We want to build a battery-powered crop-spraying drone for spraying contractors and bigger farms, sold through machinery dealers. They work fields too wet or steep for a tractor, usually with two people and one vehicle. Plan on 300 a year. It sits in the middle of the market: price matters, but downtime in the season hurts customers more. We have our own machining, sheet-metal, printing and assembly shop, plus regular suppliers for castings, forgings, extrusions, plastic and rubber mouldings, composites, springs, electronics, heat treatment and coatings.

It has to carry 50 L of spray and put out at least 6 L/min, with the pilot able to change droplet size in flight without changing the flow. One charge should spray out one full tank, and one person should be able to swap the battery in gloves, without tools. Ready to fly but with no liquid, it must stay under 50 kg so that two people can lift it. With a full tank I want total thrust of at least 1.5 times the weight, for gusts and quick stops.

For the road, one person folds it without tools to no more than 1.8 m wide, propellers still on. It mustn't topple at any stage of folding on ground that slopes 5 degrees. It lives in spray mist, dust and sun, and gets hosed down every evening. The pilot needs to know how much liquid is left, and the machine has to hold its height over the crop and notice obstacles ahead and behind. A fault in the spray gear must never take the flight electronics down with it.

The designer's answer:

**What a full tank asks of the lift**

I budget 49.2 kg for the machine with its battery. With 50 kg of liquid it weighs 99.2 kg × 9.81 = 973 N. The structure is sized for full throttle, not hover.

Six rotors are the first alternative. On the same circle of 960 mm radius they could be about 900 mm across, giving 6 × 0.64 = 3.8 m² of disc. Four rotors of 1,092 mm give 4 × 0.94 = 3.75 m², so six save almost no power and add two motors and two folding arms. I take four, and accept that the machine cannot fly on after losing a motor. So the flight controller must fence it in, at a distance from people to be worked out.

Each rotor hovers at 243 N and 2,810 rpm and can reach 440 N at 3,800 rpm. Smaller propellers would fold more easily, but ideal hover power rises as the diameter falls: 900 mm would cost about 21% more.

**Fifty litres between the beams**

The tank is 530 mm tall. Slung below the frame, it would lift the frame's underside from 460 mm to at least 640 mm. Instead it passes down between the two side beams, with its liquid near the middle of the four rotors, so the trim changes little as it empties. The battery drops in behind it, and pumps and electronics sit in front.

The frame is a rectangle of 25 × 60 mm extruded 6063 beams on milled corner blocks. At full thrust a cross beam sees 440 N × 602.5 mm = 265 N m. At its screw holes that is 46 MPa, even if the block's spigot inside takes nothing. The alloy yields at about 170 MPa.

A float gauge would be fooled by sloshing. The tank hangs on four load cells instead, and its sides are waisted to stand up to 15 mm off the beams, so that it does not rest on them and spoil the reading. A full, warm tank's swelling must still be measured, as the gap narrows to 5 mm at the beams' top.

**Arms that must pass each other**

The arms are 620 mm long, but the corners of one side are only 512 mm apart. With upright pins everywhere, the folded arms would collide. The rear pins therefore lean 22.5 degrees: those arms rise about 245 mm at the rotor as they fold forward, and the front arms fold back under them.

Each arm is a 40 × 36 mm carbon tube. Where it leaves its socket, 440 N × 557 mm on a section modulus of 2,161 mm³ gives 113 MPa, still to be set against the supplier's strength for the drilled tube. A 30 × 26 mm tube would see 212 MPa and be 2.5 times as flexible. It would also leave little room for slack in the leads and hose.

A threaded collar would hold the joint, but it is slow and picks up grit. I use an over-centre lever. It squeezes eight conical spring washers, nested in pairs, and pulls the 7075 faces together with 4.9 kN. The springs keep the pull as the faces bed in, and a nut takes up wear. A ball-lock pin secures the lever in flight and the folded arm on the road.

**Motor and blades**

A gearbox would allow a smaller motor, but adds oil, wear and noise at every arm. The rotors are driven directly. Full thrust needs 20 N m against the motor's 21 N m peak, or 17 at the speed cap below, and hover needs 11.3 against 13 N m rated. The thrust passes through the lower 6002 bearing: 440 N and 100 N of spring preload, against a static rating of about 2.8 kN. With a dynamic rating of 5.6 kN and about 0.5 kN of equivalent load in hover, its rated life is some 8,300 hours. Vanes in the rotor bell draw air through the windings.

Blades swing on their hub for folding and fly straight under their own pull, about 7 kN at full speed by estimate. Plastic alone should not carry that at a pivot, so each PBT-GF30 blade is moulded round a 7075 eye. The eye's tongue has 45 mm² left between its holes, which gives 156 MPa against a yield of about 500; fatigue at the holes has yet to be worked out.

**Droplets and flow**

With pressure nozzles, flow and droplet size change together. Spinning discs separate them: pump speed sets the flow and disc speed the droplets. One hangs under each rear rotor, in its downwash. Its motor gives 0.15 N m. Liquid flung off a 38 mm radius at 16,000 rpm takes 2.4 N m per kg/s, so each disc holds speed up to 3.7 L/min. The two 8 L/min diaphragm pumps are not the limit.

**Standing while half folded**

The worst moment is rear arms folded, front arms out, with no battery or liquid. I estimate the centre of gravity then at 187 mm ahead of centre and 528 mm up. With upright legs the front feet would stand at 193 mm, leaving under 1 degree. Raking the legs 10 degrees puts them at 261 mm, which leaves about 8.

**Power, leads and hoses**

A 59.2 V, 35 Ah battery holds 2.07 kWh. It slides down tapered guides onto a floating socket, so no plug is handled. Busbars feed each arm by its own pair of leads. The spray gear has a 30 A fuse of its own, and the flight controller has two separate feeds, each with its own fuse, beam and plug. If both supplies ended on one distribution board, a short there could still take the flight electronics down. So spraying and flight have a board each, side by side under one cover, as the canopy posts leave no room for a larger one.

Connectors at the hinges would have to carry 165 A peaks in wet dust. Leads and hoses run unbroken through a 30 mm bore instead, and a loose coil in each tube pays out the 62 mm that folding takes. Radars face forward, back and down.

**Making 300 a year**

- The hinge halves, latch levers and propeller hubs are milled from 7075, since their numbers do not repay forging dies. Clamps and beams are sawn from extrusions.
- The tank is rotationally moulded in HDPE: the tool is cheap and makes a closed vessel with necks. Its holes scatter, so the rails have 9 mm holes for M5 screws, and the pump plates have slots.
- Blades are injection moulded, 1,200 of each hand, because they must match.
- Brackets are laser-cut 5052. Leg tees are printed in nylon powder, which saves a mould with slanted slides for their two bores.
- Motor kits, controllers, pumps, battery, sensors and carbon tubes are bought.

**Assembly and service**

The frame is bonded and screwed first, then the landing gear, tank, pumps, cradle and power box go on. Each arm slides over its leads and is pinned and latched. Motor and controller follow, then the nose and the propellers. An arm comes off in the reverse order. Its power leads part at two screw terminals by the motor, so the frame stays closed.

**Check against the brief**

- 50 L: to be tested by filling; I estimate just under 52 L.
- Under 50 kg dry: expected, to be weighed. The pieces come to 47.2 kg and the leads and hoses to about 2, so the last 0.8 kg, which must also take the hinge brakes, needs watching: each of the two must stay under 0.4 kg.
- Thrust 1.5 times weight: to be measured; by calculation 4 × 373 / 973 = 1.53 with the speed cap below. It holds for 10 seconds, the motors' peak rating. If it falls short, the cap must rise, once the spin test allows.
- 6 L/min: not shown until tested. It takes 0.05 × 2.4 = 0.12 N m a disc, which leaves 0.03 for air drag; without drag the limit is 7.4 L/min. Above that the discs slow and droplets coarsen.
- Droplet size changed in flight: disc speed sets it apart from the flow; the sizes themselves are to be tested.
- One charge per tank: not shown, and to be tested. Hover takes 16.8 kW full and averages about 66% of that as the tank empties. With 0.8 kW for spraying, 6.8 minutes use 1.34 kWh. At 6 L/min, 8.3 minutes use about 1.64 kWh, which just leaves the 20% reserve: 80% of 2.07 kWh is 1.66. Nothing remains for take-off, turns and the way to the crop, so the battery needs more capacity for its weight. A 30 Ah battery would be 2.5 kg lighter, but would have 1.42 kWh to give where 1.57 are needed.
- Battery swap by one person: guides, catches and socket allow it; at 17.2 kg, to be tried in gloves.
- Folded width 1.8 m: met, 1.63 m over the parked front blades.
- Folding by one person: not yet met. No tools are needed, and the lever should take about 130 N when greased, to be tested. But the rear arms must be led by hand until pinned, because they rise. One that slips can trap a hand, so the rear hinges need friction brakes. By estimate the arm's weight about its leaning pin comes to 8 N m on level ground. A 5 degree slope can add to the lean, so the brakes must hold 8 × sin 27.5° / sin 22.5° = 9.7 N m; a lining that still grips in spray and dust, and the clamp for it, have to be worked out.
- 5 degree slope: about 8 degrees by estimate, to be tested.
- Spray, dust, sun and hosing: to be tested.
- Liquid left, height and obstacles: sensors fitted, performance to be tested.
- Spray fault kept from flight control: fuses, supply leads, plugs and distribution boards are separate. A signal lead still joins the spray gear's board to the flight controller, with a resistor in each line, so faults there are to be tested.
- 300 a year: the processes suit it. Price: not costed. Downtime: not shown; the times to change an arm, blade and pump must be measured.

Three more weak spots remain. Blade flutter is estimated from about 4,000 rpm, close above 3,800, so the blades need a spin test. Until it proves more, the speed controllers cap the rotors at 3,500 rpm, or 440 × (3.5 / 3.8)² = 373 N. At full thrust one hinge pad is estimated to lift 0.01 mm, while the pin stays loaded one way; a load-cycle test must show whether the pad frets. There is no wired stop button: the handset disarms the motors, and the battery switch isolates. How the rotors stop on the ground if the handset fails is to be worked out.

The model that follows doesn't have the hinge brakes. They must be in before anyone folds it, and the blades must pass their spin test and the boundary be set before anyone flies it.

design.py (build123d, millimetres) builds the pieces and their assembly, and ends with product, the parts list, where each made piece names the folder of its shop programs. Part 1 of 5:

FILE: design.py
"""Crop-spraying quadcopter: 50 L tank, four folding arms, two pumps and two disc atomizers. The nose points to -y."""
import functools
import math

from build123d import *


# ---------------------------------------------------------------- sizes
FRONT, REAR = -1, 1
ROTOR_X, ROTOR_Y, ARM_Z = 767, 577, 490
ARM_L = 620  # hinge face to rotor axis
ARM_ANGLE = {FRONT: 30, REAR: 26}
HINGE_LEAN = {FRONT: 0, REAR: 22.5}  # the rear arms rise over the front ones as they fold
PROP_ANGLES, BLADE_SETS = (-51, 51, 27, -37), (2, -2, -2, 1, 0, 0, 0, 0)
TUBE_D, TUBE_BORE = 40, 36

# Centre frame
BEAM_X, BEAM_W, BEAM_H, BEAM_WEB, BEAM_FLANGE = 164.5, 25, 60, 1.6, 5
BLOCK_SHOULDER, BLOCK_NOSE, BLOCK_SCREW, BLOCK_BORE_END = 24, 45, 35, 18
SPIGOT_L, SPIGOT_PLAY, SPIGOT_LEAD = 35, 0.5, 0.8  # the play takes the scatter of the extrusion, and epoxy fills it
DUCT_W, DUCT_H, DUCT_D = 17, 34, 30
PILOT_D, PILOT_H = 26, 4
HOSE_HOLE_Y, HOSE_HOLE_D, LOOM_HOLE_X, LOOM_HOLE_D, POWER_HOLE_X, POWER_HOLE_D, RADAR_HOLE_D = -160, 16, 80, 25, 45, 34, 8
CELL_YS, CELL_L, CELL_W, CELL_H, CELL_NOSE, CELL_FOOT, CELL_GAP = (-135, 80), 70, 20, 13, 8, 30, 1
CELL_SCREWS, CELL_SEAT, CELL_SIDE_Z = (40, 54), 7, 7
RAIL_L, RAIL_W, RAIL_H, RAIL_T, RAIL_SCREW_X, RAIL_SCREW_YS, RAIL_HOLE_D, RAIL_WASHER = 290, 25, 15, 3, 162, (-156, 101), 9, (5.3, 15, 2)

# Arm hinge and latch: x along the arm from the hinge face, y toward the pin
HINGE_W, ROOT_L, ROOT_BOLT_R, ROOT_HEAD_D, ROOT_HEAD_DEPTH = 56, 24, 22.5, 11, 7
PIN_Y, PIN_D, LUG_R, LUG_H, BUSH_D, BUSH_FLANGE, RELIEF = 38.5, 10, 10, 26, 12, 1, 3.2
FOLD, HEEL_L, FORK_H, PIN_L, PIN_THREAD = 106, 18.5, 39.8, 40, (8, 13)
FACE_PAD, FACE_CHAMFER, FACE_RELIEF, LUG_FOOT_Y = (15, 21), 2.6, 0.5, 24  # the y and z at which the socket's two bearing pads begin
DOWEL_YS, DOWEL_D, DOWEL_L = (-22, 20), 4, 12  # unevenly spaced, so that the root goes on one way only
DOWEL_PLAY = 0.05  # the dowels are pressed into the block, and the root slips over them
FLANGE_L, SLEEVE_D, SLEEVE_L, SLEEVE_PAD, TUBE_SEAT, TUBE_SCREW_X = 16, 47, 63, (10, 26), 6, 42
LATCH_Y, LATCH_SLOT, TAIL_GAP, BARREL_D, LEVER_BARREL_D, BARREL_PLAY, BARREL_FLAT = -41, 6.3, 6.5, 10, 12, 0.1, 4
LINK_L, LINK_D, LINK_TAIL, LINK_NOSE, LINK_CHAMFER, LINK_THREADS, LINK_FLATS = 44, 6, 9.5, 27.5, 0.6, (9, 58), (5, 8, 18)
SPRING_BORE, SPRING_D, SPRING_T, SPRING_FREE_CONE = 6.4, 14, 1.5, 0.5  # DIN 6796 for M6
SPRINGS, SPRING_NEST, SPRING_SQUEEZE = 8, 2, 0.42  # nested in pairs that face each other in turn, and squeezed so far by the shut lever
SPRING_CONE = SPRING_FREE_CONE - SPRING_SQUEEZE * SPRING_NEST / SPRINGS
EAR_OUT, EAR_H, ROOT_EAR_H, RIB_W, RIB_OUT, KEEL_W, KEEL_BLEND = 48, 40, 24, 14, 33.5, 24, 8.5
SHOE_T, SHOE_W, SHOE_YS, SHOE_SCREW_Y, SEAT_R, SEAT_DEPTH = 4.5, 12.8, (-47, -27), -32, 13.5, 0.5
CAM_R, CAM_THROW, CAM_PAST, LEVER_L, LEVER_TIP_H, LEVER_SLOT, LEVER_SLOT_END = 8.5, 3.5, 8, 88, 16, 14.4, 38
LOCK_D, LOCK_AT, LOCK_PLAY, LOCK_LIFT, STOW_R, STOW_ANGLE = 5, (57, -28.5), (0.1, 0.4), 35, 14, 200

# Pod: x outward from the rotor axis, z from the tube's axis
CLAMP_D, CLAMP_BORE, CLAMP_SLIT, CLAMP_LUG_W, CLAMP_LOW, CLAMP_SCREW_Z = 47, 40.1, 2, 16, -33, -27.5
MOUNT_L, MOUNT_TOP, MOUNT_DECK, MOUNT_W, MOUNT_R, MOUNT_PAD = 76, 31, 6, 68, 44, (48.5, 9)
MOUNT_SCREW_XS, MOTOR_SCREW, PEG_X, HOSE_EXIT_X, HOSE_EXIT_D = (-30, 4, 33), (24, 28), -29, -11, 20
STALK_BOLT_XS, STALK_BOLT_Z, CHEEK_T, CHEEK_TOP = (13.5, 23.5), -28, 4, -22.8
SADDLE_X, SADDLE_L, SADDLE_TOP, SADDLE_DECK, SADDLE_W, SADDLE_PITCH = -136, 40, 24, 4, 62, 26
WINDOW_W, WINDOW_H, WINDOW_PITCH, MOUNT_WINDOW_XS, LEAD_HOLE_D = 9, 24, 16, (-13, 18), 22
LEAD_BUSH_BORE, LEAD_BUSH_L, LEAD_BUSH_FLANGE = 19, 8, (25, 1)
ESC_X, ESC_L, ESC_W, ESC_R, ESC_BASE_T, ESC_H, ESC_BEVEL, ESC_WALL, ESC_ROOM = -114, 112, 62, 12, 3, 24, 9, 2.5, 13
ESC_SCREW_Y, ESC_END_SCREW_X = 27, -80
ESC_WELL_X, ESC_WELL, ESC_WELL_R, TERMINAL_Z, ESC_SOCKET_X, ESC_SOCKET_Z = -147.5, (25, 38, 20), 6.2, 8, 7.5, 3
LEAD_LUG_Y, LEAD_LUG_TURN, LEAD_LUG_REACH, LEAD_LUG_T, LEAD_LUG_BARREL = 4.7, 135, 11, 2, (8.5, 18)
RIBS, RIB_PITCH, RIB_GAP, RIB_DEPTH, RIB_FIRST = 8, 8, 4, 9.5, -74
PHASE_D, PHASE_PITCH, PHASE_Z, PHASE_NOTCH, GROMMET_LIP = 5, 7, 33.5, (23, 10.5), 1.5
TUBE_END = {FRONT: 49, REAR: 44}
LAMP_D, LAMP_X, LAMP_SCREW_X, LAMP_THREAD, LAMP_BOARD_D, LAMP_BOARD_SCREW = 47, 38, 43.5, 40, 34, 12
LENS_D, LENS_L, LENS_FLUTES, LENS_THREAD_L, LAMP_PITCH, LAMP_PLUG_X = 45, 18, 16, 8, 1, -3

# Motor
MOTOR_D, YOKE_BORE, YOKE_Z = 108, 103, (38, 73)
CARRIER_D, CARRIER_BASE, CARRIER_TOP, CARRIER_PILOT, CARRIER_NOTCH = 100, 37, 76, (38, 1.5), 15
VENT_R, VENT_D, VENT_ANGLES = 25, 9, (55, 90, 125)  # air ways behind the stator, on both sides of the tube
INLET_R, INLET_W, INLET_ARCS = 40.5, 10, ((0, 62), (90, 46), (270, 46))  # air inlets under the windings: the middle and the span of each
STATOR_D, STATOR_BORE, STATOR_Z, SLOTS, POLES, AIR_GAP = 96, 62, (43, 69), 36, 42, 0.6
BEARING, BEARING_ZS, BEARING_SEAT, JOURNAL_D = (15, 32, 9), (37, 67), 32.02, 15.01  # 6002-2RS C3 in a G7 seat, on an m5 journal
WAVE_WASHER = (26.5, 31.5, 1)  # as fitted, 2.5 high when free: the lower outer ring is bonded, and the upper one floats on it with 100 N
SHAFT_SEAT, SHAFT_HEAD, SHAFT_END, CLIP_GROOVE = 18, (22, 3), 33, (14.3, 1.1)
BELL_SKIRT, BELL_EDGE, BELL_CONE, BELL_TOP, BELL_BOSS_R, BELL_CEILING = 69.5, 81, 84.5, 88, 20, 80
FAN_VANES, VANE_T, FAN_R, FAN_Z, FAN_FILLET = 9, 3, (23, 49), (74, 79), 4.2
OUTLET_SLOT_R, OUTLET_SLOT_W, OUTLET_SLOT_ARC = 58, 25, 8  # each slot in the bell's rim is the sweep of a disc along an arc outside it
HUB_T, HUB_W, HUB_WAIST, HUB_BOSS, HUB_SCREW_R, PIVOT_R = 8, 42, 34, (22, 4), 15, 41
ROOT_D, ROOT_T, BLADE_SLEEVE_D, BLADE_WASHER, TOP_PLATE_T = 40, 14, 12, (34, 1.5), 6
FRICTION_RING, RING_GROOVE, BLADE_FLOAT = (24, 3), (4, 2.1), 0.3  # a rubber ring, squeezed by a fifth, presses each blade between its washers
# Blade stations from the pivot: x, leading edge, trailing edge, thickness, pitch angle, rise
BLADE_SHANK = ((4, 15, -17, 12.5, 0, 0), (26, 17, -22, 11.5, 2, 0), (100, 22, -52, 5.8, 19, 1))
BLADE_SPAN = (BLADE_SHANK[-1], (170, 24, -47, 5.8, 16, 3), (260, 23, -39, 5.8, 12.5, 4), (360, 19, -31, 5.4, 10, 2),
              (440, 14, -26, 4.2, 8.5, -2), (485, 8, -24, 2.8, 7.5, -5), (505, -1, -22, 2, 7, -7))  # stiff enough in twist not to flutter under 4000 rpm
FLUTE_END, FLUTE_W, FLUTE_ROOF, FLUTE_YS = 92, 4, 3.5, (-12, -4, 4, 12)
EYE_D, TONGUE_END, TONGUE_W, TONGUE_T, KEY_D, KEY_XS, KEY_YS = 31, 37, 27, 3, 4, (19, 25.5, 32), (-8, 0, 8)
BLADE_KNOTS = [0, 0.06, 0.15, 0.32, 0.5, 0.7, 0.87, 1]
BLADE_LAND, BLADE_CAMBER, BLADE_SWING = 0.9, 0.035, (-130.8, 136.5)
SHANK_CREST, SPAN_CREST, ROOT_LAND = 1 / 3, 1 / 4, 2.6  # where along the chord a section is thickest: well forward, which keeps its mass near the lift

# Atomizer: z along its axis from the top of the shell
HEAD_AT, HEAD_TILT = (31, 0, -180), 24
SHELL_R, SHELL_L, SHELL_WALL, SHELL_BORE, SHELL_BLEND, GUARD_R, GUARD_DROP = 20, 46, 2, 28.1, 5.5, 43, 13
SHELL_FLUTES, SHELL_FLUTE_DEPTH = (0, 26, 52, 132, 228, 308, 334), 1.7
LID_R, LID_T, LID_SCREW_R, FEED_R, FEED_D, SPIN_SCREW_R, ELBOW_THREAD, ELBOW_STEM = 25, 3.5, 19.2, 19.5, 4, 9.5, 6, 7
STALK_WINDOW = ((14, -41), (25, -41), (24, -64))
STALK_W, STALK_WALL, DISC_R, DISC_Z, DISC_RIBS = 16, 3, 38, -65.5, 24
FEED_RING_R, FEED_RING_H, FEED_RING_WALL, SPOUT_R, SPOUT_L = 23.6, 5, 1.5, 6.3, 10.5

# Landing gear
SPLAY, LEG_D, LEG_WALL, LEG_BEND, LEG_TOP, LEG_BOLT = 11, 28, 1.5, 60, 14, 38
LEG_RAKE = 10  # each leg rakes fore or aft, which leaves 8 degrees against tipping at the worst stage of folding
SOCKET_D, SOCKET_L, SOCKET_FLANGE, SOCKET_LOBE, SOCKET_SEAT = 35, 56, 12, 8, 4
FOOT_D, FOOT_BORE, FOOT_L, FOOT_TURN, FOOT_DIP = 44, 26.8, 26, 24, 0.2  # the rubber feet are stretched onto the skid and pushed up its bends
BAR_D, BAR_WALL, BAR_Z, BAR_GAP, BAR_BOLT = 18, 1.5, 221, 18, 52
TEE_WALL, TEE_L, TEE_REACH, TEE_SLIT, TEE_BOSS, TEE_SCREWS = 3.2, 62, 62, 2, (11, 7), ((-28, 19), (-21, -19))
RADAR_W, RADAR_T, RADAR_Z, RADAR_SCREW = 64, 20, 41, 44
BRACKET_T, BRACKET_R, BRACKET_W, BRACKET_FRONT, BRACKET_BACK, BRACKET_TOP = 2, 2, 86, -26, 23, 68
BAR_CLAMP_X, BAR_CLAMP_L, BAR_CLAMP_PITCH, BAR_SLIT_Z, BRACKET_FLOOR, GROUND_RADAR_SCREW = 33, 20, 30, -5, -12.5, (34, -12)

# Tank, in the product's coordinates
TANK_WALL, TANK_R, TANK_BLEND, NECK_R = 3.2, 20, 3, 4.5
TANK_SEAT = ARM_Z + BEAM_H / 2 + CELL_H + RAIL_T
TANK_TOP, TANK_HALF, TRUNK_HALF, TRUNK_FRONT, SUMP_Z, LEDGE_Z = 640, 190, 148, -180, 110, 350
TANK_HEAD_FRONT = ((-TANK_HALF, TANK_SEAT), (TANK_HALF, TANK_SEAT), (TANK_HALF, 612), (162, TANK_TOP), (-162, TANK_TOP), (-TANK_HALF, 612))
TANK_HEAD_SIDE = ((-192, TANK_SEAT), (130, TANK_SEAT), (130, TANK_TOP), (-160, TANK_TOP), (-192, 616))
WAIST_HALF, WAIST_ZS = 137, (420, 450, 480, 524)  # a waist stiffens each side and lets it swell clear of the beam, so that only the load cells carry the tank
TRUNK_FLANK = ((72, SUMP_Z), (TRUNK_HALF, 186), *zip((TRUNK_HALF, WAIST_HALF, WAIST_HALF, TRUNK_HALF), WAIST_ZS), (TRUNK_HALF, 600))
TRUNK_SIDE = ((TRUNK_FRONT, 600), (TRUNK_FRONT, 220), (10, SUMP_Z), (120, SUMP_Z), (254, 124), (254, LEDGE_Z - 4), (126, LEDGE_Z), (126, 600))
NECK_Y, FILLER_AT, FILLER_TILT, VENT_AT, OUTLET_AT = -100, (140, 678), 11, (-74, 664), (62, 90)
FILLER_D, FILLER_MOUTH, SMALL_NECK_D, SMALL_MOUTH, CAP_DEPTH = 101, 76, 47, 25, 18
OUTLET_MOUTH, OUTLET_RING, OUTLET_GROOVE, OUTLET_PAD_D = 18, (21, 3.5), (4.5, 2.7), 34  # the groove squeezes the O-ring by 23%
INSERT_D, INSERT_L, PUMP_INSERT, SIEVE_FLANGE, SIEVE_DEPTH = 12, 10, (6, 8), (81, 1.2), 55
VALVE_D, VALVE_STEM, BREATHER_D, BREATHER_R = 16, 3, 2, 5
BLEED_W, BLEED_DEPTH, BLEED_END = 1.2, 1, 10.5
THREAD_PITCH, THREAD_TURNS, THREAD_TOP, THREAD_TIP, THREAD_PLAY, THREAD_DEPTH, THREAD_RELIEF = 4, 1.5, -6.5, 1, 0.3, 1.6, 6
CAP_WALL, CAP_SKIRT, GASKET_T, GASKET_SQUEEZE, OUTLET_BOSS_H, OUTLET_THREAD = 3, 2.3, 2.5, 0.8, 5, 16

# Pumps: x from the head toward the motor, z along the ports
PUMP_X, PUMP_ZS, PUMP_OFF, PUMP_PORT, PUMP_THREAD, FITTING_L, METER_RISE, METER_REACH = 100, (324, 308), 30, 30, 14, 30, 20, 17
PLATE_X, PLATE_W, PLATE_H, PLATE_T, PLATE_ROW, PLATE_SCREW, PUMP_SCREW = 57, 82, 92, 3, 38, 33, 27
PLATE_SLOT_L = 8.5  # under the screws' heads

# Battery and power distribution
BATTERY_W, BATTERY_T, BATTERY_H, BATTERY_Y, BATTERY_Z, CATCH_W, CATCH_DEPTH = 268, 128, 226, 200, 358, 20, 1.8
CRADLE_T, CRADLE_R, CRADLE_W, CRADLE_L, CRADLE_Y, CRADLE_SCREW = 2, 2, 274, 100, 188, 32
CRADLE_WINDOW, CRADLE_WINDOW_Z, CRADLE_FLOOR_WINDOW = (26, 96), 84, (210, 56)
GUIDE_W, GUIDE_T, GUIDE_ZS, GUIDE_SCREW_ZS, GUIDE_TIP, GUIDE_TAPER = 16, 10, (14, 150), (34, 124), 6, 18
FUNNEL_W, FUNNEL_H, HANDLE_ROOM = 30, 24, (116, 70, 36)
BOX_L, BOX_W, BOX_H, BOX_WALL, BOX_SCREW, POWER_LID_T, POWER_LID_SCREW = 200, 66, 52, 2.2, (104, 18), 3, 60
HOUSING, HOUSING_FLANGE, HOUSING_CHAMFER, SOCKET_SCREW = (50, 26, 33), (96, 46, 3.6), 2, 39  # heights count from the lid's underside
SOCKET_FLOAT, FLOAT_SLEEVE, FLOAT_WASHER = 2, (4.2, 6, 5), (4.3, 15, 1.2)  # the socket slides so far each way on its gasket
PLUG_Z, PLUG_PLAY, PLUG_FUNNEL, PLUG_END = 14, 0.2, 2.5, 3  # the battery stands on its cradle, and its plug ends clear of the socket
POLE_X, POLE_Y, POLE_BLOCK, POLE_BLADE, POLE_PITCH, DATA_PIN, DATA_PIN_Y, DATA_PIN_PITCH = 13, 4, (10, 18), (16, 3, 12), 5, (1.5, 8), 7.5, 6
BRAID_W, BRAID_T, BRAID_LOOP, TAB_X, TAB_W = 16, 4, 10, 56, 18
BUSBAR_T, BUSBAR_W, BUSBAR_L, BUSBAR_Y, BUSBAR_SHIFT, BUSBAR_BOLT_Z = 3, 14, 190, 19, 2, -11
BUSBAR_POST_T, BUSBAR_POST_H, BUSBAR_POST_SCREW_Y = 10, 47, 11
POWER_D, POWER_Z, POWER_PITCH, AUX_D, AUX_PITCH, CORE_D = 7, 7.5, 9, 4, 14, 2
FOAM_T, FOAM_GAP, FOAM_W, SEAL_NOTCH = 2, 1.4, 5, (28, 24, 44)  # gaskets as cut, as squeezed, and their width; the notch at its top, at its foot, and its depth
SEAL_SQUEEZE, SEAL_BEAD = 0.65, 0.6
FUSE_X, FUSE_Y, FUSE_D, FUSE_L = 74, 9.5, 12, 40

# Nose
CANOPY_WALL, CANOPY_R, CANOPY_LOW, CANOPY_TOP, CANOPY_BACK, CANOPY_STEP = 2.2, 9, 462, 568, -197, -283
CANOPY_PLAN = ((-178, -303), (-154, -328), (154, -328), (178, -303), (178, CANOPY_BACK), (-178, CANOPY_BACK))
CANOPY_FRONT = ((-200, 440), (200, 440), (200, 498), (152, CANOPY_TOP), (-152, CANOPY_TOP), (-200, 498))
CANOPY_SIDE = ((-340, 440), (-180, 440), (-180, CANOPY_TOP), (-307, CANOPY_TOP), (-340, 534))
HUMP_PLAN = ((-80, -318), (-52, -340), (52, -340), (80, -318), (80, CANOPY_BACK - 1), (-80, CANOPY_BACK - 1))
HUMP_FRONT = ((-75, 440), (75, 440), (60, 556), (40, 585), (-40, 585), (-60, 556))
CANOPY_DRAFT, HUMP_BLEND, TOWER_AT, TOWER_TOP, TOWER_R, TOWER_SLOPE, TOWER_BLEND = 1.5, 10, (148, -226), 575, 12, 16, 5
POST_X, POST_YS, POST_L, TRAY_T = 92, (-211, -283), 40, 3
TRAY_SLOT, TRAY_SLOT_Y, TRAY_WINDOW, TRAY_WINDOW_AT = (132, 12), -301, (26, 34), (116, -272)
CAMERA_Z, CAMERA_SCREW, WHIP_Z, WHIP_STUB = 498, 22, 520, 32
BOARD_L, BOARD_W, BOARD_T, BOARD_GAP, BOARD_Y, BOARD_SCREW, BOARD_LIFT, FC_SCREW = 160, 82, 1.6, 4, -250, (75, 36), 6, (17, 36)
MODULE_AT, MODULE_SCREW = (48, -267), 30
TRAY_VENT_YS, TRAY_VENT_THREAD = (-258, -280), (12, 1, 6)
FC_W, FC_L, FC_BODY_L, FC_FLANGE, FC_H, DAMPER_D, DAMPER_H = 46, 80, 60, 2, 18, 8, 8
COVER_L, COVER_W, COVER_Y, COVER_TOP, COVER_R, COVER_WALL, COVER_LIP = 167, 107, -259, 562, 8, 2, 3
COVER_SCREW_X, COVER_SCREW_YS, COVER_EAR_H = 90.5, (-246, -298), 4.6

PITCH = {2.5: 0.45, 3: 0.5, 4: 0.7, 5: 0.8, 6: 1, 8: 1.25, 14: 1.5, 16: 1.5}
CLEAR = {2.5: 2.9, 3: 3.4, 4: 4.5, 5: 5.5, 6: 6.6, 8: 8.4}
WASHER = {4: (4.3, 9, 0.8), 8: (8.4, 16, 1.6)}  # ISO 7089: bore, outside, thickness
LEAD, DRAFT = 0.5, 0.6  # lead-in chamfer of bores and seats; least draft of mouldings
UP, DOWN, PLUS_X, MINUS_X, PLUS_Y, MINUS_Y = (0, 0, 1), (0, 0, -1), (1, 0, 0), (-1, 0, 0), (0, 1, 0), (0, -1, 0)
ON_BASE, UNDER_TOP = (Align.CENTER, Align.CENTER, Align.MIN), (Align.CENTER, Align.CENTER, Align.MAX)
SIDES = (-1, 1)


# ---------------------------------------------------------------- sizes that follow
def sin(angle):
    return math.sin(math.radians(angle))


def cos(angle):
    return math.cos(math.radians(angle))


def tan(angle):
    return math.tan(math.radians(angle))


def polar(r, angle):
    return Vector(r * cos(angle), r * sin(angle))


def turn_to_touch(along, across, gap):
    """The angle through which a point at (along, across) from a pivot turns until it is only gap across."""
    return math.degrees(math.atan2(along, across) + math.acos(gap / math.hypot(along, across)))


DECK, KEEL = ARM_Z + BEAM_H / 2, ARM_Z - BEAM_H / 2
BEAM_Y = {end: end * (ROTOR_Y - (ROTOR_X - BEAM_X) * tan(a)) for end, a in ARM_ANGLE.items()}
BLOCK_FACE = {end: (ROTOR_X - BEAM_X) / cos(a) - ARM_L - ROOT_L for end, a in ARM_ANGLE.items()}
SIDE_BEAM_L, CROSS_BEAM_L = BEAM_Y[REAR] - BEAM_Y[FRONT] - 2 * BLOCK_SHOULDER, 2 * (BEAM_X - BLOCK_SHOULDER)
MID_Y = (BEAM_Y[REAR] + BEAM_Y[FRONT]) / 2
BLOCK_SCREWS = ((0, -BLOCK_SCREW), (-BLOCK_SCREW, 0), (0, BLOCK_SCREW))
ROOT_BOLTS = [polar(ROOT_BOLT_R, 45 + 90 * k) for k in range(4)]
CAM = polar(CAM_THROW, 180 + CAM_PAST)
SEAT_X = FLANGE_L + SHOE_T - SEAT_DEPTH + SEAT_R
LEVER_X = SEAT_X - math.sqrt((SEAT_R - CAM_R) ** 2 - CAM.Y**2) - CAM.X
LINK_X = LEVER_X - LINK_L
LINK_SWING = 90 - turn_to_touch(LINK_D / 2, LINK_TAIL - LINK_CHAMFER, TAIL_GAP)
LEVER_SWING = turn_to_touch(LEVER_X - FLANGE_L - SHOE_T, LATCH_Y - SHOE_YS[0], CAM_R - CAM.Y)
LEVER_H, LEVER_LOCK, SHOE_Z = FORK_H, (LOCK_AT[0] - LEVER_X, LOCK_AT[1] - LATCH_Y), RIB_W / 2 + 0.1 + SHOE_W / 2
ESC_Z, NOTCH_X = SADDLE_TOP + ESC_BASE_T, ESC_X + (ESC_L - ESC_WALL) / 2
SADDLE_SCREWS = [(SADDLE_X + i * SADDLE_PITCH / 2, j * ESC_SCREW_Y) for i in SIDES for j in SIDES]
ESC_END_SCREWS = [(ESC_END_SCREW_X, j * ESC_SCREW_Y) for j in SIDES]
MOTOR_SCREWS = [(i * MOTOR_SCREW[0], j * MOTOR_SCREW[1]) for i in SIDES for j in SIDES]
MOTOR_VENTS = [polar(VENT_R, j * angle) for angle in VENT_ANGLES for j in SIDES]
HUB_SCREWS = [polar(HUB_SCREW_R, 45 + 90 * k) for k in range(4)]
HUB_TOP, PIVOT_GAP = BELL_TOP + HUB_T, ROOT_T + 2 * BLADE_WASHER[1] + BLADE_FLOAT
FOOT_SAG = round((FOOT_L / 2) ** 2 / (4 * LEG_BEND), 1)
LEG_DROP = round((KEEL - FOOT_D / 2) / cos(SPLAY) + LEG_BEND * (1 - cos(FOOT_TURN)) + FOOT_DIP, 1)
SKID_Y = {end: y + end * LEG_DROP * tan(LEG_RAKE) for end, y in BEAM_Y.items()}
SKID_BEND = LEG_BEND * tan(45 + LEG_RAKE / 2)
BAR_Y = {end: y + end * (KEEL - BAR_Z) / cos(SPLAY) * tan(LEG_RAKE) for end, y in BEAM_Y.items()}
TEE_X, TEE_ROLL = BEAM_X + (KEEL - BAR_Z) * tan(SPLAY), math.degrees(math.atan(tan(LEG_RAKE) / cos(SPLAY)))
BAR_L = 2 * (TEE_X - BAR_GAP)
CRADLE_H = DECK - BATTERY_Z
BOX_Y = BEAM_Y[REAR] + BEAM_W / 2 + 2 * GROMMET_LIP + BOX_W / 2
TRAY_TOP = DECK + TRAY_T
BOARD_Z = TRAY_TOP + BOARD_LIFT


# ---------------------------------------------------------------- features
def facing(point, way):
    return Plane(origin=Vector(point), z_dir=Vector(way)).location


def drill(points, d, depth, way=DOWN):
    with Locations(*[facing(p, way) for p in points]):
        Cylinder(d / 2, depth, align=ON_BASE, mode=Mode.SUBTRACT)


def tap_blind(points, d, depth, way=DOWN):
    drill(points, d, depth, way)
    drill(points, d - PITCH[d], depth + 3 * PITCH[d], way)


def lead_in(points, d, way=DOWN, size=LEAD):
    with Locations(*[facing(p, way) for p in points]):
        Cone(d / 2 + size, d / 2, size, align=ON_BASE, mode=Mode.SUBTRACT)


def core_pin(points, d, depth, way=DOWN):
    """Moulded holes, which narrow to d at their far end."""
    with Locations(*[facing(p, way) for p in points]):
        Cone(d / 2 + depth * tan(DRAFT), d / 2, depth, align=ON_BASE, mode=Mode.SUBTRACT)


def boss(points, d, height, way=UP, draft=0.0):
    with Locations(*[facing(p, way) for p in points]):
        if draft:
            Cone(d / 2, d / 2 - height * tan(draft), height, align=ON_BASE)
        else:
            Cylinder(d / 2, height, align=ON_BASE)


def at_z(points, z):
    return [(tuple(p)[0], tuple(p)[1], z) for p in points]


def outline(points, plane=Plane.XY, radius=0.0, inset=0.0):
    """A closed outline, drawn in by inset and with its corners rounded."""
    points = [tuple(p)[:2] for p in points]
    if sum(a[0] * b[1] - a[1] * b[0] for a, b in zip(points, points[1:] + points[:1])) < 0:
        points.reverse()
    with BuildSketch(plane) as sketch:
        Polygon(*points, align=None)
        if inset:
            offset(amount=-inset, kind=Kind.INTERSECTION)
        if radius:
            fillet(sketch.vertices(), radius)
    return sketch.sketch


def turned(profile, mode=Mode.ADD):
    """Revolves (radius, z) points about z."""
    revolve(outline(profile, Plane.XZ), Axis.Z, mode=mode)


def near(sketch, *points):
    return [sketch.vertices().sort_by_distance(tuple(Vector(p)))[0] for p in points]


def arc_about(r, middle, span):
    return Edge.make_three_point_arc(*[polar(r, middle + k * span / 2) for k in (-1, 0, 1)])


def ring(bore, outside, height):
    with BuildPart() as part:
        turned([(bore / 2, 0), (outside / 2, 0), (outside / 2, height), (bore / 2, height)])
    return part.part


# ---------------------------------------------------------------- standard parts
def shank(d, length):
    tip = min(0.12 * d, 0.6)
    return [(d / 2, 0), (d / 2, tip - length), (d / 2 - tip, -length), (0, -length)]


def hex_socket(across, top, depth):
    with BuildSketch(Plane.XY.offset(top)) as key:
        RegularPolygon(across / 2, 6, major_radius=False)
    extrude(key.sketch, -depth, mode=Mode.SUBTRACT)


def cap_screw(d, length):
    """ISO 4762."""
    head, key = {2.5: (4.5, 2), 3: (5.5, 2.5), 4: (7, 3), 5: (8.5, 4), 6: (10, 5), 8: (13, 6)}[d]
    with BuildPart() as part:
        turned([(0, d), (0.45 * head, d), (head / 2, 0.9 * d), (head / 2, 0), *shank(d, length)])
        hex_socket(key, d, 0.55 * d)
    return part.part


def button_screw(d, length):
    """ISO 7380."""
    head, key, high = {3: (5.7, 2), 4: (7.6, 2.5), 5: (9.5, 3), 6: (10.5, 4), 8: (14, 5)}[d] + (0.55 * d,)
    with BuildPart() as part:
        turned([(0, high), (0.2 * head, high), (0.45 * head, 0.4 * high), (head / 2, 0.15 * high), (head / 2, 0), *shank(d, length)])
        hex_socket(key, high, 0.6 * high)
    return part.part


def countersunk_screw(d, length):
    """ISO 10642."""
    with BuildPart() as part:
        turned([(0, 0), (1.12 * d, 0), (d / 2, -0.62 * d), *shank(d, length)[1:]])
        hex_socket(0.6 * d, 0, 0.44 * d)
    return part.part


def tapping_screw(d, length):
    with BuildPart() as part:
        turned([(0, 0.83 * d), (0.62 * d, 0.83 * d), (0.95 * d, 0.45 * d), (0.95 * d, 0), (d / 2, 0), (d / 2, 0.8 * d - length), (0.1 * d, -length), (0, -length)])
    return part.part


def lock_nut(d):
    """ISO 10511."""
    across, body, high = {3: (5.5, 2.4, 4), 4: (7, 3.2, 5), 5: (8, 4.7, 6.2), 6: (10, 5.2, 7), 8: (13, 6.8, 9.2)}[d]
    with BuildPart() as part:
        with BuildSketch():
            RegularPolygon(across / 2, 6, major_radius=False)
        extrude(amount=body)
        turned([(0, body), (0.47 * across, body), (0.4 * across, high), (0, high)])
        drill([(0, 0, 0)], d, high, UP)
    return part.part


def thin_nut(d):
    """ISO 4035."""
    across = {6: 10, 8: 13}[d]
    with BuildPart() as part:
        with BuildSketch():
            RegularPolygon(across / 2, 6, major_radius=False)
            Circle(d / 2, mode=Mode.SUBTRACT)
        extrude(amount=d / 2)
    return part.part


def set_screw(d, length):
    """ISO 4026."""
    with BuildPart() as part:
        turned([(0, 0), *shank(d, length)])
        hex_socket(d / 2, 0, 0.6 * d)
    return part.part


def o_ring(bore, cord):
    with BuildPart() as part:
        Torus((bore + cord) / 2, cord / 2)
    return part.part


def spacer(d, length):
    """Hexagon spacer, male below and female above."""
    with BuildPart() as part:
        with BuildSketch():
            RegularPolygon((1.5 * d + 1) / 2, 6, major_radius=False)
        extrude(amount=length)
        boss([(0, 0, 0)], d, d + 1, DOWN)
        drill([(0, 0, length)], d, min(length - 1, 10))
    return part.part


def grommet(hole, wall):
    r, bore = hole / 2, hole / 2 - 1.75
    with BuildPart() as part:
        turned([(bore, 1.5), (r + 1, 1.5), (r + 2, 0), (r, 0), (r, -wall), (r + 0.8, -wall), (r - 0.5, -wall - 1.5), (bore, -wall - 1.5)])
    return part.part


def make_insert():
    with BuildPart() as part:
        turned([(2.5, 0), (INSERT_D / 2, 0), (INSERT_D / 2, -INSERT_L), (0, -INSERT_L), (0, 1 - INSERT_L), (2.5, 1 - INSERT_L)])
    return part.part


def make_pump_insert():
    r, length = PUMP_INSERT[0] / 2, PUMP_INSERT[1]
    with BuildPart() as part:
        turned([(2.5, 0), (r, 0), (r, -length), (2.5, -length)])
    return part.part


def make_dowel():
    """ISO 2338."""
    with BuildPart() as part:
        Cylinder(DOWEL_D / 2, DOWEL_L, align=ON_BASE)
        chamfer(part.edges().filter_by(GeomType.CIRCLE), 0.4)
    return part.part


# ---------------------------------------------------------------- centre frame
def beam_section():
    with BuildSketch(Plane.YZ) as section:
        RectangleRounded(BEAM_W, BEAM_H, 2)
        RectangleRounded(BEAM_W - 2 * BEAM_WEB, BEAM_H - 2 * BEAM_FLANGE, 1, mode=Mode.SUBTRACT)
    return section.sketch


def beam(length):
    extrude(beam_section(), length / 2, both=True)
    drill([(i * (length / 2 + BLOCK_SHOULDER - BLOCK_SCREW), 0, BEAM_H / 2) for i in SIDES], CLEAR[6], BEAM_H)


def make_side_beam():
    with BuildPart() as part:
        beam(SIDE_BEAM_L)
        drill([(y + way * along - MID_Y, 0, BEAM_H / 2) for y, way in zip(CELL_YS, (1, -1)) for along in CELL_SCREWS], 5, BEAM_FLANGE)
        drill([(HOSE_HOLE_Y - MID_Y, 0, -BEAM_H / 2)], HOSE_HOLE_D, BEAM_FLANGE, UP)
        drill([(CRADLE_Y + i * CRADLE_SCREW - MID_Y, 0, BEAM_H / 2) for i in SIDES], 5, BEAM_FLANGE)
    return part.part


def make_front_beam():
    with BuildPart() as part:
        beam(CROSS_BEAM_L)
        drill([(i * LOOM_HOLE_X, -BEAM_W / 2, 0) for i in SIDES], LOOM_HOLE_D, BEAM_WEB, PLUS_Y)
    return part.part


def make_rear_beam():
    with BuildPart() as part:
        beam(CROSS_BEAM_L)
        drill([(i * POWER_HOLE_X, BEAM_W / 2, 0) for i in SIDES], POWER_HOLE_D, BEAM_WEB, MINUS_Y)
        drill([(i * POWER_LID_SCREW, 0, BEAM_H / 2) for i in SIDES], 5, BEAM_FLANGE)
        drill([(0, 0, -BEAM_H / 2)], RADAR_HOLE_D, BEAM_FLANGE, UP)
    return part.part


def corner_block(end):
    """Origin where the axes of both beams and the arm meet. The front one is the same way up or down, so it serves left and right."""
    angle, s = ARM_ANGLE[end], BLOCK_SHOULDER
    out, across = polar(1, angle), polar(1, angle + 90)
    face = out * BLOCK_FACE[end]
    with BuildPart() as part:
        plan = [(-s, -s), (BEAM_W / 2 + 7, -s), face - across * 30, face + across * 30, (-10, BLOCK_NOSE), (-s, BLOCK_NOSE - 14)]
        extrude(outline(plan), BEAM_H / 2, both=True)
        for plane in (Plane.XZ.offset(s), Plane.YZ.offset(-s).reverse()):
            with BuildSketch(plane):
                RectangleRounded(BEAM_W - 2 * BEAM_WEB - SPIGOT_PLAY, BEAM_H - 2 * BEAM_FLANGE - SPIGOT_PLAY, 1.5)
            extrude(amount=SPIGOT_L)
            chamfer(part.faces().sort_by(Axis((0, 0, 0), plane.z_dir))[-1].edges(), SPIGOT_LEAD)
            with BuildSketch(plane.offset(SPIGOT_L)):
                SlotOverall(DUCT_H, DUCT_W, rotation=90)
            extrude(amount=-(SPIGOT_L + s + DUCT_W / 2), mode=Mode.SUBTRACT)
        drill([face], DUCT_D, BLOCK_FACE[end] + BLOCK_BORE_END, -out)
        lead_in([face], DUCT_D, -out)
        to_pin = Vector(UP) * sin(HINGE_LEAN[end]) - across * cos(HINGE_LEAN[end])
        tap_blind([face + to_pin * p.X + out.cross(to_pin) * p.Y for p in ROOT_BOLTS], 6, 15, -out)
        drill([face + to_pin * y for y in DOWEL_YS], DOWEL_D, DOWEL_L / 2, -out)
        drill([face + to_pin * y for y in DOWEL_YS], DOWEL_D - 0.2, DOWEL_L / 2 + 2, -out)
        for side in SIDES:
            top, way = side * BEAM_H / 2, (0, 0, -side)
            drill([(0, 0, top)], PILOT_D, PILOT_H, way)
            lead_in([(0, 0, top)], PILOT_D, way)
            drill(at_z(BLOCK_SCREWS[:2], top), 6, 16, way)
            tap_blind(at_z(BLOCK_SCREWS[2:], top), 6, 15, way)
    return part.part


def make_front_block():
    return corner_block(FRONT)


def make_rear_block():
    return corner_block(REAR)


def make_left_rear_block():
    with BuildPart() as part:
        mirror(make_rear_block(), Plane.XY)
    return part.part


# ---------------------------------------------------------------- arm hinge and latch
def make_hinge_root():
    half, gap = HINGE_W / 2, LUG_H / 2 + BUSH_FLANGE + 0.1
    with BuildPart() as part:
        with BuildSketch() as plan:
            Polygon((-ROOT_L, -half), (0, -half), (0, PIN_Y), polar(LUG_R, 125) + Vector(0, PIN_Y), (-ROOT_L, half + 6), align=None)
            with Locations((0, PIN_Y)):
                Circle(LUG_R)
            fillet(near(plan, (0, PIN_Y - LUG_R)), RELIEF)
        extrude(amount=half, both=True)
        with Locations((0, half + 20)):
            Box(3 * ROOT_L, 40, 2 * gap, mode=Mode.SUBTRACT)
        with BuildSketch(Plane.XZ.offset(-half)):
            with Locations((LUG_R - 4, 0)):
                RectangleRounded(2 * LUG_R, 2 * gap, RELIEF)
        extrude(amount=4, mode=Mode.SUBTRACT)
        for side in SIDES:
            with Locations((0, half + 20, side * (FORK_H / 2 + 10))):
                Box(3 * ROOT_L, 40, 20, mode=Mode.SUBTRACT)
        with BuildSketch() as ears:
            Polygon((-ROOT_L, -half), (LINK_X - 7, LATCH_Y - 9), (LINK_X + 7, LATCH_Y - 9), (0, -half), align=None)
            fillet(ears.vertices().group_by(Axis.Y)[0], 7)
        extrude(amount=ROOT_EAR_H / 2, both=True)
        with Locations((-ROOT_L / 2, LATCH_Y + TAIL_GAP - 10)):
            Box(ROOT_L, 20, LATCH_SLOT, mode=Mode.SUBTRACT)
        drill([(0, 0, 0)], DUCT_D, ROOT_L, MINUS_X)
        lead_in([(0, 0, 0)], DUCT_D, MINUS_X, 1)
        bolts = [(0, p.X, p.Y) for p in ROOT_BOLTS]
        drill(bolts, CLEAR[6], ROOT_L, MINUS_X)
        drill(bolts, ROOT_HEAD_D, ROOT_HEAD_DEPTH, MINUS_X)
        drill([(0, y, 0) for y in DOWEL_YS], DOWEL_D + DOWEL_PLAY, ROOT_L, MINUS_X)
        drill([(0, PIN_Y, half)], PIN_D, HINGE_W)
        drill([Vector(0, PIN_Y, half) + polar(STOW_R, STOW_ANGLE)], LOCK_D + LOCK_PLAY[0], HINGE_W)
        drill([(LINK_X, LATCH_Y, half)], BARREL_D, HINGE_W)
        for side in SIDES:
            lead_in([(0, PIN_Y, side * FORK_H / 2)], PIN_D, (0, 0, -side))
    return part.part


def make_hinge_socket():
    """It meets the root first by two pads at the corners beside the pin. The latch then draws its far edge down onto the root too,
    which keeps the pin loaded one way up to full thrust."""
    half, pin = HINGE_W / 2, Vector(0, PIN_Y)
    # The heel meets the root's side when the arm is folded, and its hole then lines up with the root's for the lock pin
    heel = 180 - FOLD + math.degrees(math.asin((PIN_Y - half) / math.hypot(LUG_R, HEEL_L)) - math.atan2(LUG_R, HEEL_L))
    back = pin + polar(LUG_R, heel + 90)
    tip = back + polar(HEEL_L, heel)
    pad = Vector(SLEEVE_PAD[0] / 2, SLEEVE_PAD[1])
    flank = polar(SLEEVE_D / 2, 90 - turn_to_touch(pad.X, pad.Y, SLEEVE_D / 2))
    upper = [flank, pad, Vector(-pad.X, pad.Y), Vector(-flank.X, flank.Y)]
    with BuildPart() as part:
        extrude(outline([(0, -half), (FLANGE_L, -half), (FLANGE_L, half), (FACE_CHAMFER, half), (0, half - FACE_CHAMFER)]), half, both=True)
        with BuildSketch() as lug:
            Polygon((0, 20), (FLANGE_L, 20), (FLANGE_L, PIN_Y + 2), tip + polar(8, heel - 90), tip, back, pin, align=None)
            with Locations(pin):
                Circle(LUG_R)
            fillet(near(lug, (0, PIN_Y - LUG_R)), RELIEF)
        extrude(amount=LUG_H / 2, both=True)
        extrude(outline([(0, -EAR_OUT), (FLANGE_L, -EAR_OUT), (FLANGE_L, -half), (0, -half)]), EAR_H / 2, both=True)
        with BuildSketch(Plane.YZ):
            Rectangle(2 * EAR_OUT, HINGE_W)
            with Locations(*[(FACE_PAD[0], j * (FACE_PAD[1] + half) / 2) for j in SIDES]):
                Rectangle(EAR_OUT, half - FACE_PAD[1], align=(Align.MIN, Align.CENTER), mode=Mode.SUBTRACT)
            with Locations((LUG_FOOT_Y, 0)):
                Rectangle(EAR_OUT, LUG_H, align=(Align.MIN, Align.CENTER), mode=Mode.SUBTRACT)
        extrude(amount=FACE_RELIEF, mode=Mode.SUBTRACT)
        with Locations((FLANGE_L / 2, LATCH_Y + LINK_D / 2 - 10)):
            Box(FLANGE_L, 20, LATCH_SLOT, mode=Mode.SUBTRACT)
        with BuildSketch(Plane.YZ.offset(FLANGE_L)) as sleeve:
            Circle(SLEEVE_D / 2)
            with Locations((-RIB_OUT / 2, 0)):
                Rectangle(RIB_OUT, KEEL_W)
            fillet(near(sleeve, *[(-SLEEVE_D / 2, j * KEEL_W / 2) for j in SIDES]), KEEL_BLEND)
            Polygon(*upper, *[-p for p in upper], align=None)
        extrude(amount=SLEEVE_L - FLANGE_L)
        for side in SIDES:  # flats for the lever's cheeks, which leave a rib for the lock pin
            with BuildSketch(Plane.XY.offset(side * RIB_W / 2)):
                with Locations((FLANGE_L, -SLEEVE_D / 2)):
                    RectangleRounded(SLEEVE_L, EAR_OUT, RELIEF, align=(Align.MIN, Align.MAX))
            extrude(amount=side * half, mode=Mode.SUBTRACT)
        drill([(SLEEVE_L, 0, 0)], TUBE_D + 0.2, SLEEVE_L - TUBE_SEAT, MINUS_X)
        lead_in([(SLEEVE_L, 0, 0)], TUBE_D + 0.2, MINUS_X, 1)
        drill([(0, 0, 0)], DUCT_D, SLEEVE_L, PLUS_X)
        lead_in([(FACE_RELIEF, 0, 0)], DUCT_D, PLUS_X, 1)
        shoes = [(0, SHOE_SCREW_Y, i * SHOE_Z) for i in SIDES]
        drill(shoes, 3, FLANGE_L, PLUS_X)
        drill(shoes, CLEAR[3], FLANGE_L / 2, PLUS_X)
        drill([(0, PIN_Y, half)], BUSH_D, HINGE_W)
        drill(at_z([LOCK_AT, pin + polar(STOW_R, STOW_ANGLE - FOLD)], half), LOCK_D + LOCK_PLAY[1], HINGE_W)
        for side in SIDES:
            way = (0, 0, -side)
            lead_in([(0, PIN_Y, side * LUG_H / 2)], BUSH_D, way)
            drill([(TUBE_SCREW_X, 0, side * pad.Y)], 5, 8, way)
    return part.part


def make_hinge_pin():
    """ISO 7379 shoulder screw, 10 x 40 with M8. Its shoulder stands 0.2 out of the fork, so the nut tightens on it."""
    r, (d, length) = PIN_D / 2 - 0.02, PIN_THREAD
    with BuildPart() as part:
        turned([(0, 7), (7.5, 7), (8, 6.5), (8, 0), (r, 0), (r, -PIN_L), (d / 2, -PIN_L), (d / 2, -PIN_L - length), (0, -PIN_L - length)])
        hex_socket(5, 7, 4)
    return part.part


def make_hinge_bush():
    """The chamfer of its flange leads the lug into the fork."""
    bore, r, flange = PIN_D / 2 + 0.02, BUSH_D / 2 + 0.02, BUSH_D / 2 + 3
    with BuildPart() as part:
        turned([(bore, BUSH_FLANGE), (flange - LEAD, BUSH_FLANGE), (flange, BUSH_FLANGE - LEAD), (flange, 0), (r, 0), (r, -12), (bore, -12)])
    return part.part


def make_latch_link():
    """A stud whose nut is set with the lever open, so that shutting squeezes the four nested pairs of springs and the stud pulls 4.9 kN.
    The springs keep the hinge shut while pads and cam bed in; the nut then takes the wear up."""
    r, nose, (across, wide, middle) = LINK_D / 2, LINK_L + LINK_NOSE, LINK_FLATS
    with BuildPart() as part:
        turned([(0, -LINK_TAIL), (r, -LINK_TAIL), (r, nose), (0, nose)])
        chamfer(part.edges().filter_by(GeomType.CIRCLE), LINK_CHAMFER)
        with Locations(*[(i * (across / 2 + r), 0, middle) for i in SIDES]):
            Box(LINK_D, LINK_D, wide, mode=Mode.SUBTRACT)
    return part.part


def make_latch_spring():
    with BuildPart() as part:
        turned([(SPRING_BORE / 2, 0), (SPRING_D / 2, SPRING_CONE), (SPRING_D / 2, SPRING_CONE + SPRING_T), (SPRING_BORE / 2, SPRING_T)])
    return part.part


def barrel(d, length, hole):
    Cylinder((d - BARREL_PLAY) / 2, length)
    chamfer(edges().filter_by(GeomType.CIRCLE), LEAD)
    drill([(-d, 0, 0)], hole, 2 * d, PLUS_X)


def make_root_barrel():
    """A brass set screw from its end locks the link."""
    with BuildPart() as part:
        barrel(BARREL_D, ROOT_EAR_H, LINK_D)
        drill([(0, 0, 0)], 4, ROOT_EAR_H / 2, UP)
    return part.part


def make_lever_barrel():
    """The link slides in it, and the springs bear on its flat."""
    with BuildPart() as part:
        barrel(LEVER_BARREL_D, LEVER_H, LINK_D + 0.1)
        with Locations((BARREL_FLAT + LEVER_BARREL_D / 2, 0)):
            Box(LEVER_BARREL_D, LEVER_BARREL_D, LEVER_SLOT, mode=Mode.SUBTRACT)
    return part.part

def make_latch_shoe():
    """A cheek of the cam runs in its dish. It lies against the socket's rib and is changed when worn."""
    with BuildPart() as part:
        with BuildSketch():
            Polygon((0, SHOE_YS[0]), (SHOE_T, SHOE_YS[0]), (SHOE_T, SHOE_YS[1]), (0, SHOE_YS[1]), align=None)
            with Locations((SEAT_X - FLANGE_L, LATCH_Y)):
                Circle(SEAT_R, mode=Mode.SUBTRACT)
        extrude(amount=SHOE_W / 2, both=True)
        drill([(SHOE_T, SHOE_SCREW_Y, 0)], CLEAR[3], SHOE_T, MINUS_X)
        lead_in([(SHOE_T, SHOE_SCREW_Y, 0)], CLEAR[3], MINUS_X, 1.7)
    return part.part


def make_latch_lever():
    """Its eccentric draws the socket onto the root and goes past dead centre before the cheeks meet the sleeve. Greased, it takes about 130 N from the palm at its flared tip."""
    outer, inner, pad, waist = CAM.Y - CAM_R, CAM.Y + CAM_R, -LATCH_Y - SLEEVE_D / 2, 58
    with BuildPart() as part:
        with BuildSketch() as plan:
            Polygon((CAM.X, outer), (24, outer), (waist, -4), (LEVER_L, -7), (LEVER_L, -2), (waist, 2.5), (33, pad), (19, pad), (9, inner), (CAM.X, inner), align=None)
            with Locations(CAM):
                Circle(CAM_R)
            fillet(near(plan, (24, outer), (waist, -4), (waist, 2.5), (9, inner)), 10)
        extrude(amount=LEVER_H / 2, both=True)
        side = [(-12, LEVER_H / 2), (LEVER_SLOT_END, LEVER_H / 2), (waist, LEVER_TIP_H / 2), (LEVER_L - 3, LEVER_TIP_H / 2), (LEVER_L, LEVER_TIP_H / 2 - 3)]
        with BuildSketch(Plane.XZ) as flank:
            Polygon(*[(x, -z) for x, z in side], *side[::-1], align=None)
            fillet(near(flank, (waist, LEVER_TIP_H / 2), (waist, -LEVER_TIP_H / 2)), 12)
        extrude(amount=20, both=True, mode=Mode.INTERSECT)
        with BuildSketch(Plane.XZ):
            with Locations((LEVER_SLOT_END, 0)):
                RectangleRounded(2 * LEVER_SLOT_END, LEVER_SLOT, 5.2, align=(Align.MAX, Align.CENTER))
        extrude(amount=20, both=True, mode=Mode.SUBTRACT)
        drill([(0, 0, LEVER_H / 2)], LEVER_BARREL_D, LEVER_H)
        drill(at_z([LEVER_LOCK], LEVER_H / 2), LOCK_D + LOCK_PLAY[0], LEVER_H)
    return part.part


def make_lock_pin():
    """It locks the shut lever to the socket's rib, and for the road the folded socket to the root. Its balls are drawn in and its lanyard is left off"""
    r = LOCK_D / 2 - 0.02
    with BuildPart() as part:
        turned([(0, 15), (2, 15), (2, 12), (5.2, 12), (5.2, 10), (3.5, 8), (3.5, 4), (5.2, 2), (5.2, 0), (r, 0), (r, -PIN_L - 4), (r - 1, -PIN_L - 5), (0, -PIN_L - 5)])
    return part.part


def arm_tube(end, lean):
    """Roll-wrapped carbon tube, as its supplier cuts, chamfers and drills it."""
    with BuildPart() as part:
        with BuildSketch(Plane.YZ.offset(TUBE_SEAT - ARM_L)):
            Circle(TUBE_D / 2)
            Circle(TUBE_BORE / 2, mode=Mode.SUBTRACT)
        extrude(amount=ARM_L - TUBE_SEAT + TUBE_END[end])
        chamfer(part.edges().filter_by(GeomType.CIRCLE).group_by(SortBy.RADIUS)[-1], 0.8)
        way = Vector(0, sin(lean), cos(lean))
        drill([Vector(TUBE_SCREW_X - ARM_L, 0, 0) - way * TUBE_D], 5.2, 2 * TUBE_D, way)
        drill([(PEG_X, -TUBE_D, 0)], 4.2, 2 * TUBE_D, PLUS_Y)
        drill([(SADDLE_X, 0, 0)], LEAD_HOLE_D, TUBE_D, UP)
        if end == FRONT:
            drill([(LAMP_SCREW_X, -TUBE_D, 0)], 3.2, 2 * TUBE_D, PLUS_Y)
        else:
            drill([(HOSE_EXIT_X, 0, 0)], HOSE_EXIT_D, TUBE_D)
    return part.part


# ---------------------------------------------------------------- pod
def clamp_section(top, deck, width, pad=None):
    """A collar with a deck above and a lug below, which is slit after sawing."""
    with BuildSketch(Plane.YZ) as section:
        Circle(CLAMP_D / 2)
        if pad:
            Rectangle(*pad)
        neck = 12 if top - deck > CLAMP_D / 2 else 15
        half = [(neck + 3, 12), (neck, 19), (neck + 3, top - deck), (width / 2, top - deck), (width / 2, top)]
        Polygon(*half, *[(-y, z) for y, z in half[::-1]], align=None)
        with Locations((0, CLAMP_LOW / 2)):
            RectangleRounded(CLAMP_LUG_W, -CLAMP_LOW, 1)
        Circle(CLAMP_BORE / 2, mode=Mode.SUBTRACT)
    return section.sketch


def slit_and_pinch(xs):
    Box(2 * MOUNT_L, CLAMP_SLIT, -CLAMP_LOW, align=UNDER_TOP, mode=Mode.SUBTRACT)
    drill([(x, 0, CLAMP_SCREW_Z) for x in xs], CLEAR[4], CLAMP_LUG_W / 2, MINUS_Y)
    drill([(x, 0, CLAMP_SCREW_Z) for x in xs], 4, CLAMP_LUG_W / 2, PLUS_Y)


def collar_windows(xs):
    """They part a collar into bands."""
    with BuildSketch(Plane.XZ) as windows:
        with Locations(*[(x, 0) for x in xs]):
            SlotOverall(WINDOW_H, WINDOW_W, rotation=90)
    extrude(windows.sketch, CLAMP_D, both=True, mode=Mode.SUBTRACT)


def make_motor_mount():
    with BuildPart() as part:
        extrude(clamp_section(MOUNT_TOP, MOUNT_DECK, MOUNT_W, MOUNT_PAD), MOUNT_L / 2, both=True)
        with BuildSketch(Plane.XY.offset(MOUNT_TOP)):
            Rectangle(2 * MOUNT_L, 2 * MOUNT_W)
            Circle(MOUNT_R, mode=Mode.SUBTRACT)
        extrude(amount=-MOUNT_DECK - 0.5, mode=Mode.SUBTRACT)
        drill([(0, 0, MOUNT_TOP)], CARRIER_PILOT[0] + 0.1, CARRIER_PILOT[1] + 0.5)
        lead_in([(0, 0, MOUNT_TOP)], CARRIER_PILOT[0] + 0.1)
        drill(at_z(MOTOR_SCREWS, MOUNT_TOP), CLEAR[4], MOUNT_DECK)
        drill(at_z(MOTOR_VENTS, MOUNT_TOP), VENT_D, MOUNT_DECK)
        collar_windows(MOUNT_WINDOW_XS)
        slit_and_pinch(MOUNT_SCREW_XS)
        drill([(x, -CLAMP_LUG_W / 2, STALK_BOLT_Z) for x in STALK_BOLT_XS], CLEAR[4], CLAMP_LUG_W, PLUS_Y)
        drill([(HOSE_EXIT_X, 0, 0)], HOSE_EXIT_D, -CLAMP_LOW)
        drill([(PEG_X, -MOUNT_PAD[0] / 2, 0)], 4, MOUNT_PAD[0], PLUS_Y)
    return part.part


def make_controller_saddle():
    with BuildPart() as part:
        extrude(clamp_section(SADDLE_TOP, SADDLE_DECK, SADDLE_W), SADDLE_L / 2, both=True)
        collar_windows([i * WINDOW_PITCH / 2 for i in SIDES])
        drill([(0, 0, SADDLE_TOP)], LEAD_HOLE_D, SADDLE_TOP)
        drill([(x - SADDLE_X, y, SADDLE_TOP) for x, y in SADDLE_SCREWS], CLEAR[3], SADDLE_DECK)
        slit_and_pinch([i * SADDLE_PITCH / 2 for i in SIDES])
    return part.part


def make_controller_base():
    with BuildPart() as part:
        with BuildSketch():
            with Locations((ESC_X, 0)):
                RectangleRounded(ESC_L, ESC_W + 2, ESC_R)
        extrude(amount=ESC_BASE_T)
        drill(at_z(SADDLE_SCREWS + ESC_END_SCREWS, 0), CLEAR[3], ESC_BASE_T, UP)
        drill([(SADDLE_X, 0, 0)], LEAD_BUSH_FLANGE[0] + 1, ESC_BASE_T, UP)
    return part.part


def make_lead_bush():
    """It keys the saddle to the tube and keeps the leads off the edge of the carbon."""
    bore, r, (flange, high) = LEAD_BUSH_BORE / 2, LEAD_HOLE_D / 2, LEAD_BUSH_FLANGE
    with BuildPart() as part:
        turned([(bore, high), (flange / 2, high), (flange / 2, 0), (r, 0), (r, LEAD - LEAD_BUSH_L), (r - LEAD, -LEAD_BUSH_L), (bore, -LEAD_BUSH_L)])
    return part.part


LEAD_LUGS = [Pos(SADDLE_X, j * LEAD_LUG_Y, TERMINAL_Z) * Rot(0, 0, j * LEAD_LUG_TURN) for j in SIDES]
TERMINALS = [(lug * Pos(LEAD_LUG_REACH, 0, 0)).position for lug in LEAD_LUGS]


def esc_well(play=0.0):
    """The deeper end of the cover's room, over the terminals."""
    long, wide, high = ESC_WELL
    with BuildPart() as well:
        with BuildSketch(Plane.XY.offset(ESC_ROOM)):
            with Locations((ESC_WELL_X, 0)):
                RectangleRounded(long - 2 * play, wide - 2 * play, ESC_WELL_R)
        extrude(amount=high - ESC_ROOM - play)
    return well.part


def make_controller_cover():
    screws = SADDLE_SCREWS + ESC_END_SCREWS
    with BuildPart() as part:
        with BuildSketch():
            with Locations((ESC_X, 0)):
                RectangleRounded(ESC_L, ESC_W, ESC_R)
        extrude(amount=ESC_H)
        chamfer(part.edges().group_by(Axis.Z)[-1], ESC_BEVEL)
        with Locations(*[(RIB_FIRST - k * RIB_PITCH, 0, ESC_H) for k in range(RIBS)]):
            Box(RIB_GAP, ESC_W, RIB_DEPTH, align=UNDER_TOP, mode=Mode.SUBTRACT)
        with BuildSketch():
            with Locations((ESC_X, 0)):
                RectangleRounded(ESC_L - 2 * ESC_WALL, 2 * ESC_SCREW_Y - 7, 7)
        extrude(amount=ESC_ROOM, mode=Mode.SUBTRACT)
        add(esc_well(), mode=Mode.SUBTRACT)
        tap_blind(at_z(screws, 0), 3, 8, UP)
        with Locations((NOTCH_X, 0)):
            Box(ESC_WALL, *PHASE_NOTCH, align=ON_BASE, mode=Mode.SUBTRACT)
    return part.part


PHASE_HOLES = [(-ESC_WALL / 2 - GROMMET_LIP, k * PHASE_PITCH, PHASE_Z - ESC_Z) for k in (-1, 0, 1)]


def make_phase_grommet():
    """It seals the motor's three leads in the cover's notch, and the base presses it home.."""
    wide, high = PHASE_NOTCH
    with BuildPart() as part:
        Box(ESC_WALL, wide + 0.4, high + 0.3, align=ON_BASE)
        with GridLocations(ESC_WALL + GROMMET_LIP, 0, 2, 1):
            Box(GROMMET_LIP, wide + 2 * GROMMET_LIP, high + GROMMET_LIP, align=ON_BASE)
        drill(PHASE_HOLES, PHASE_D, ESC_WALL + 2 * GROMMET_LIP, PLUS_X)
    return part.part


def make_speed_controller():
    """Board and transistors under a block that is potted against the cover's ceiling. Its end holds the capacitors, two M5 terminals with a rib between them,
    and the keyed sockets of the signal and lamp leads.."""
    with BuildPart() as part:
        with Locations((ESC_X + 19, 0, 3)):
            Box(58, 42, 1.6, align=ON_BASE)
            with GridLocations(11, 20, 5, 2):
                Box(10, 15, TERMINAL_Z - 3, align=ON_BASE)
        with Locations((ESC_X, 0, TERMINAL_Z)):
            Box(ESC_L - 16, 42, ESC_ROOM - TERMINAL_Z, align=ON_BASE)
        add(esc_well(0.5))
        with Locations((SADDLE_X, 0, TERMINAL_Z)):
            Box(LEAD_LUG_BARREL[0], 0.7, 2 * LEAD_LUG_T, align=UNDER_TOP)
        boss([(SADDLE_X + i * ESC_SOCKET_X, 0, TERMINAL_Z) for i in SIDES], 5, TERMINAL_Z - ESC_SOCKET_Z, DOWN)
        drill(TERMINALS, 5, 10, UP)
    return part.part
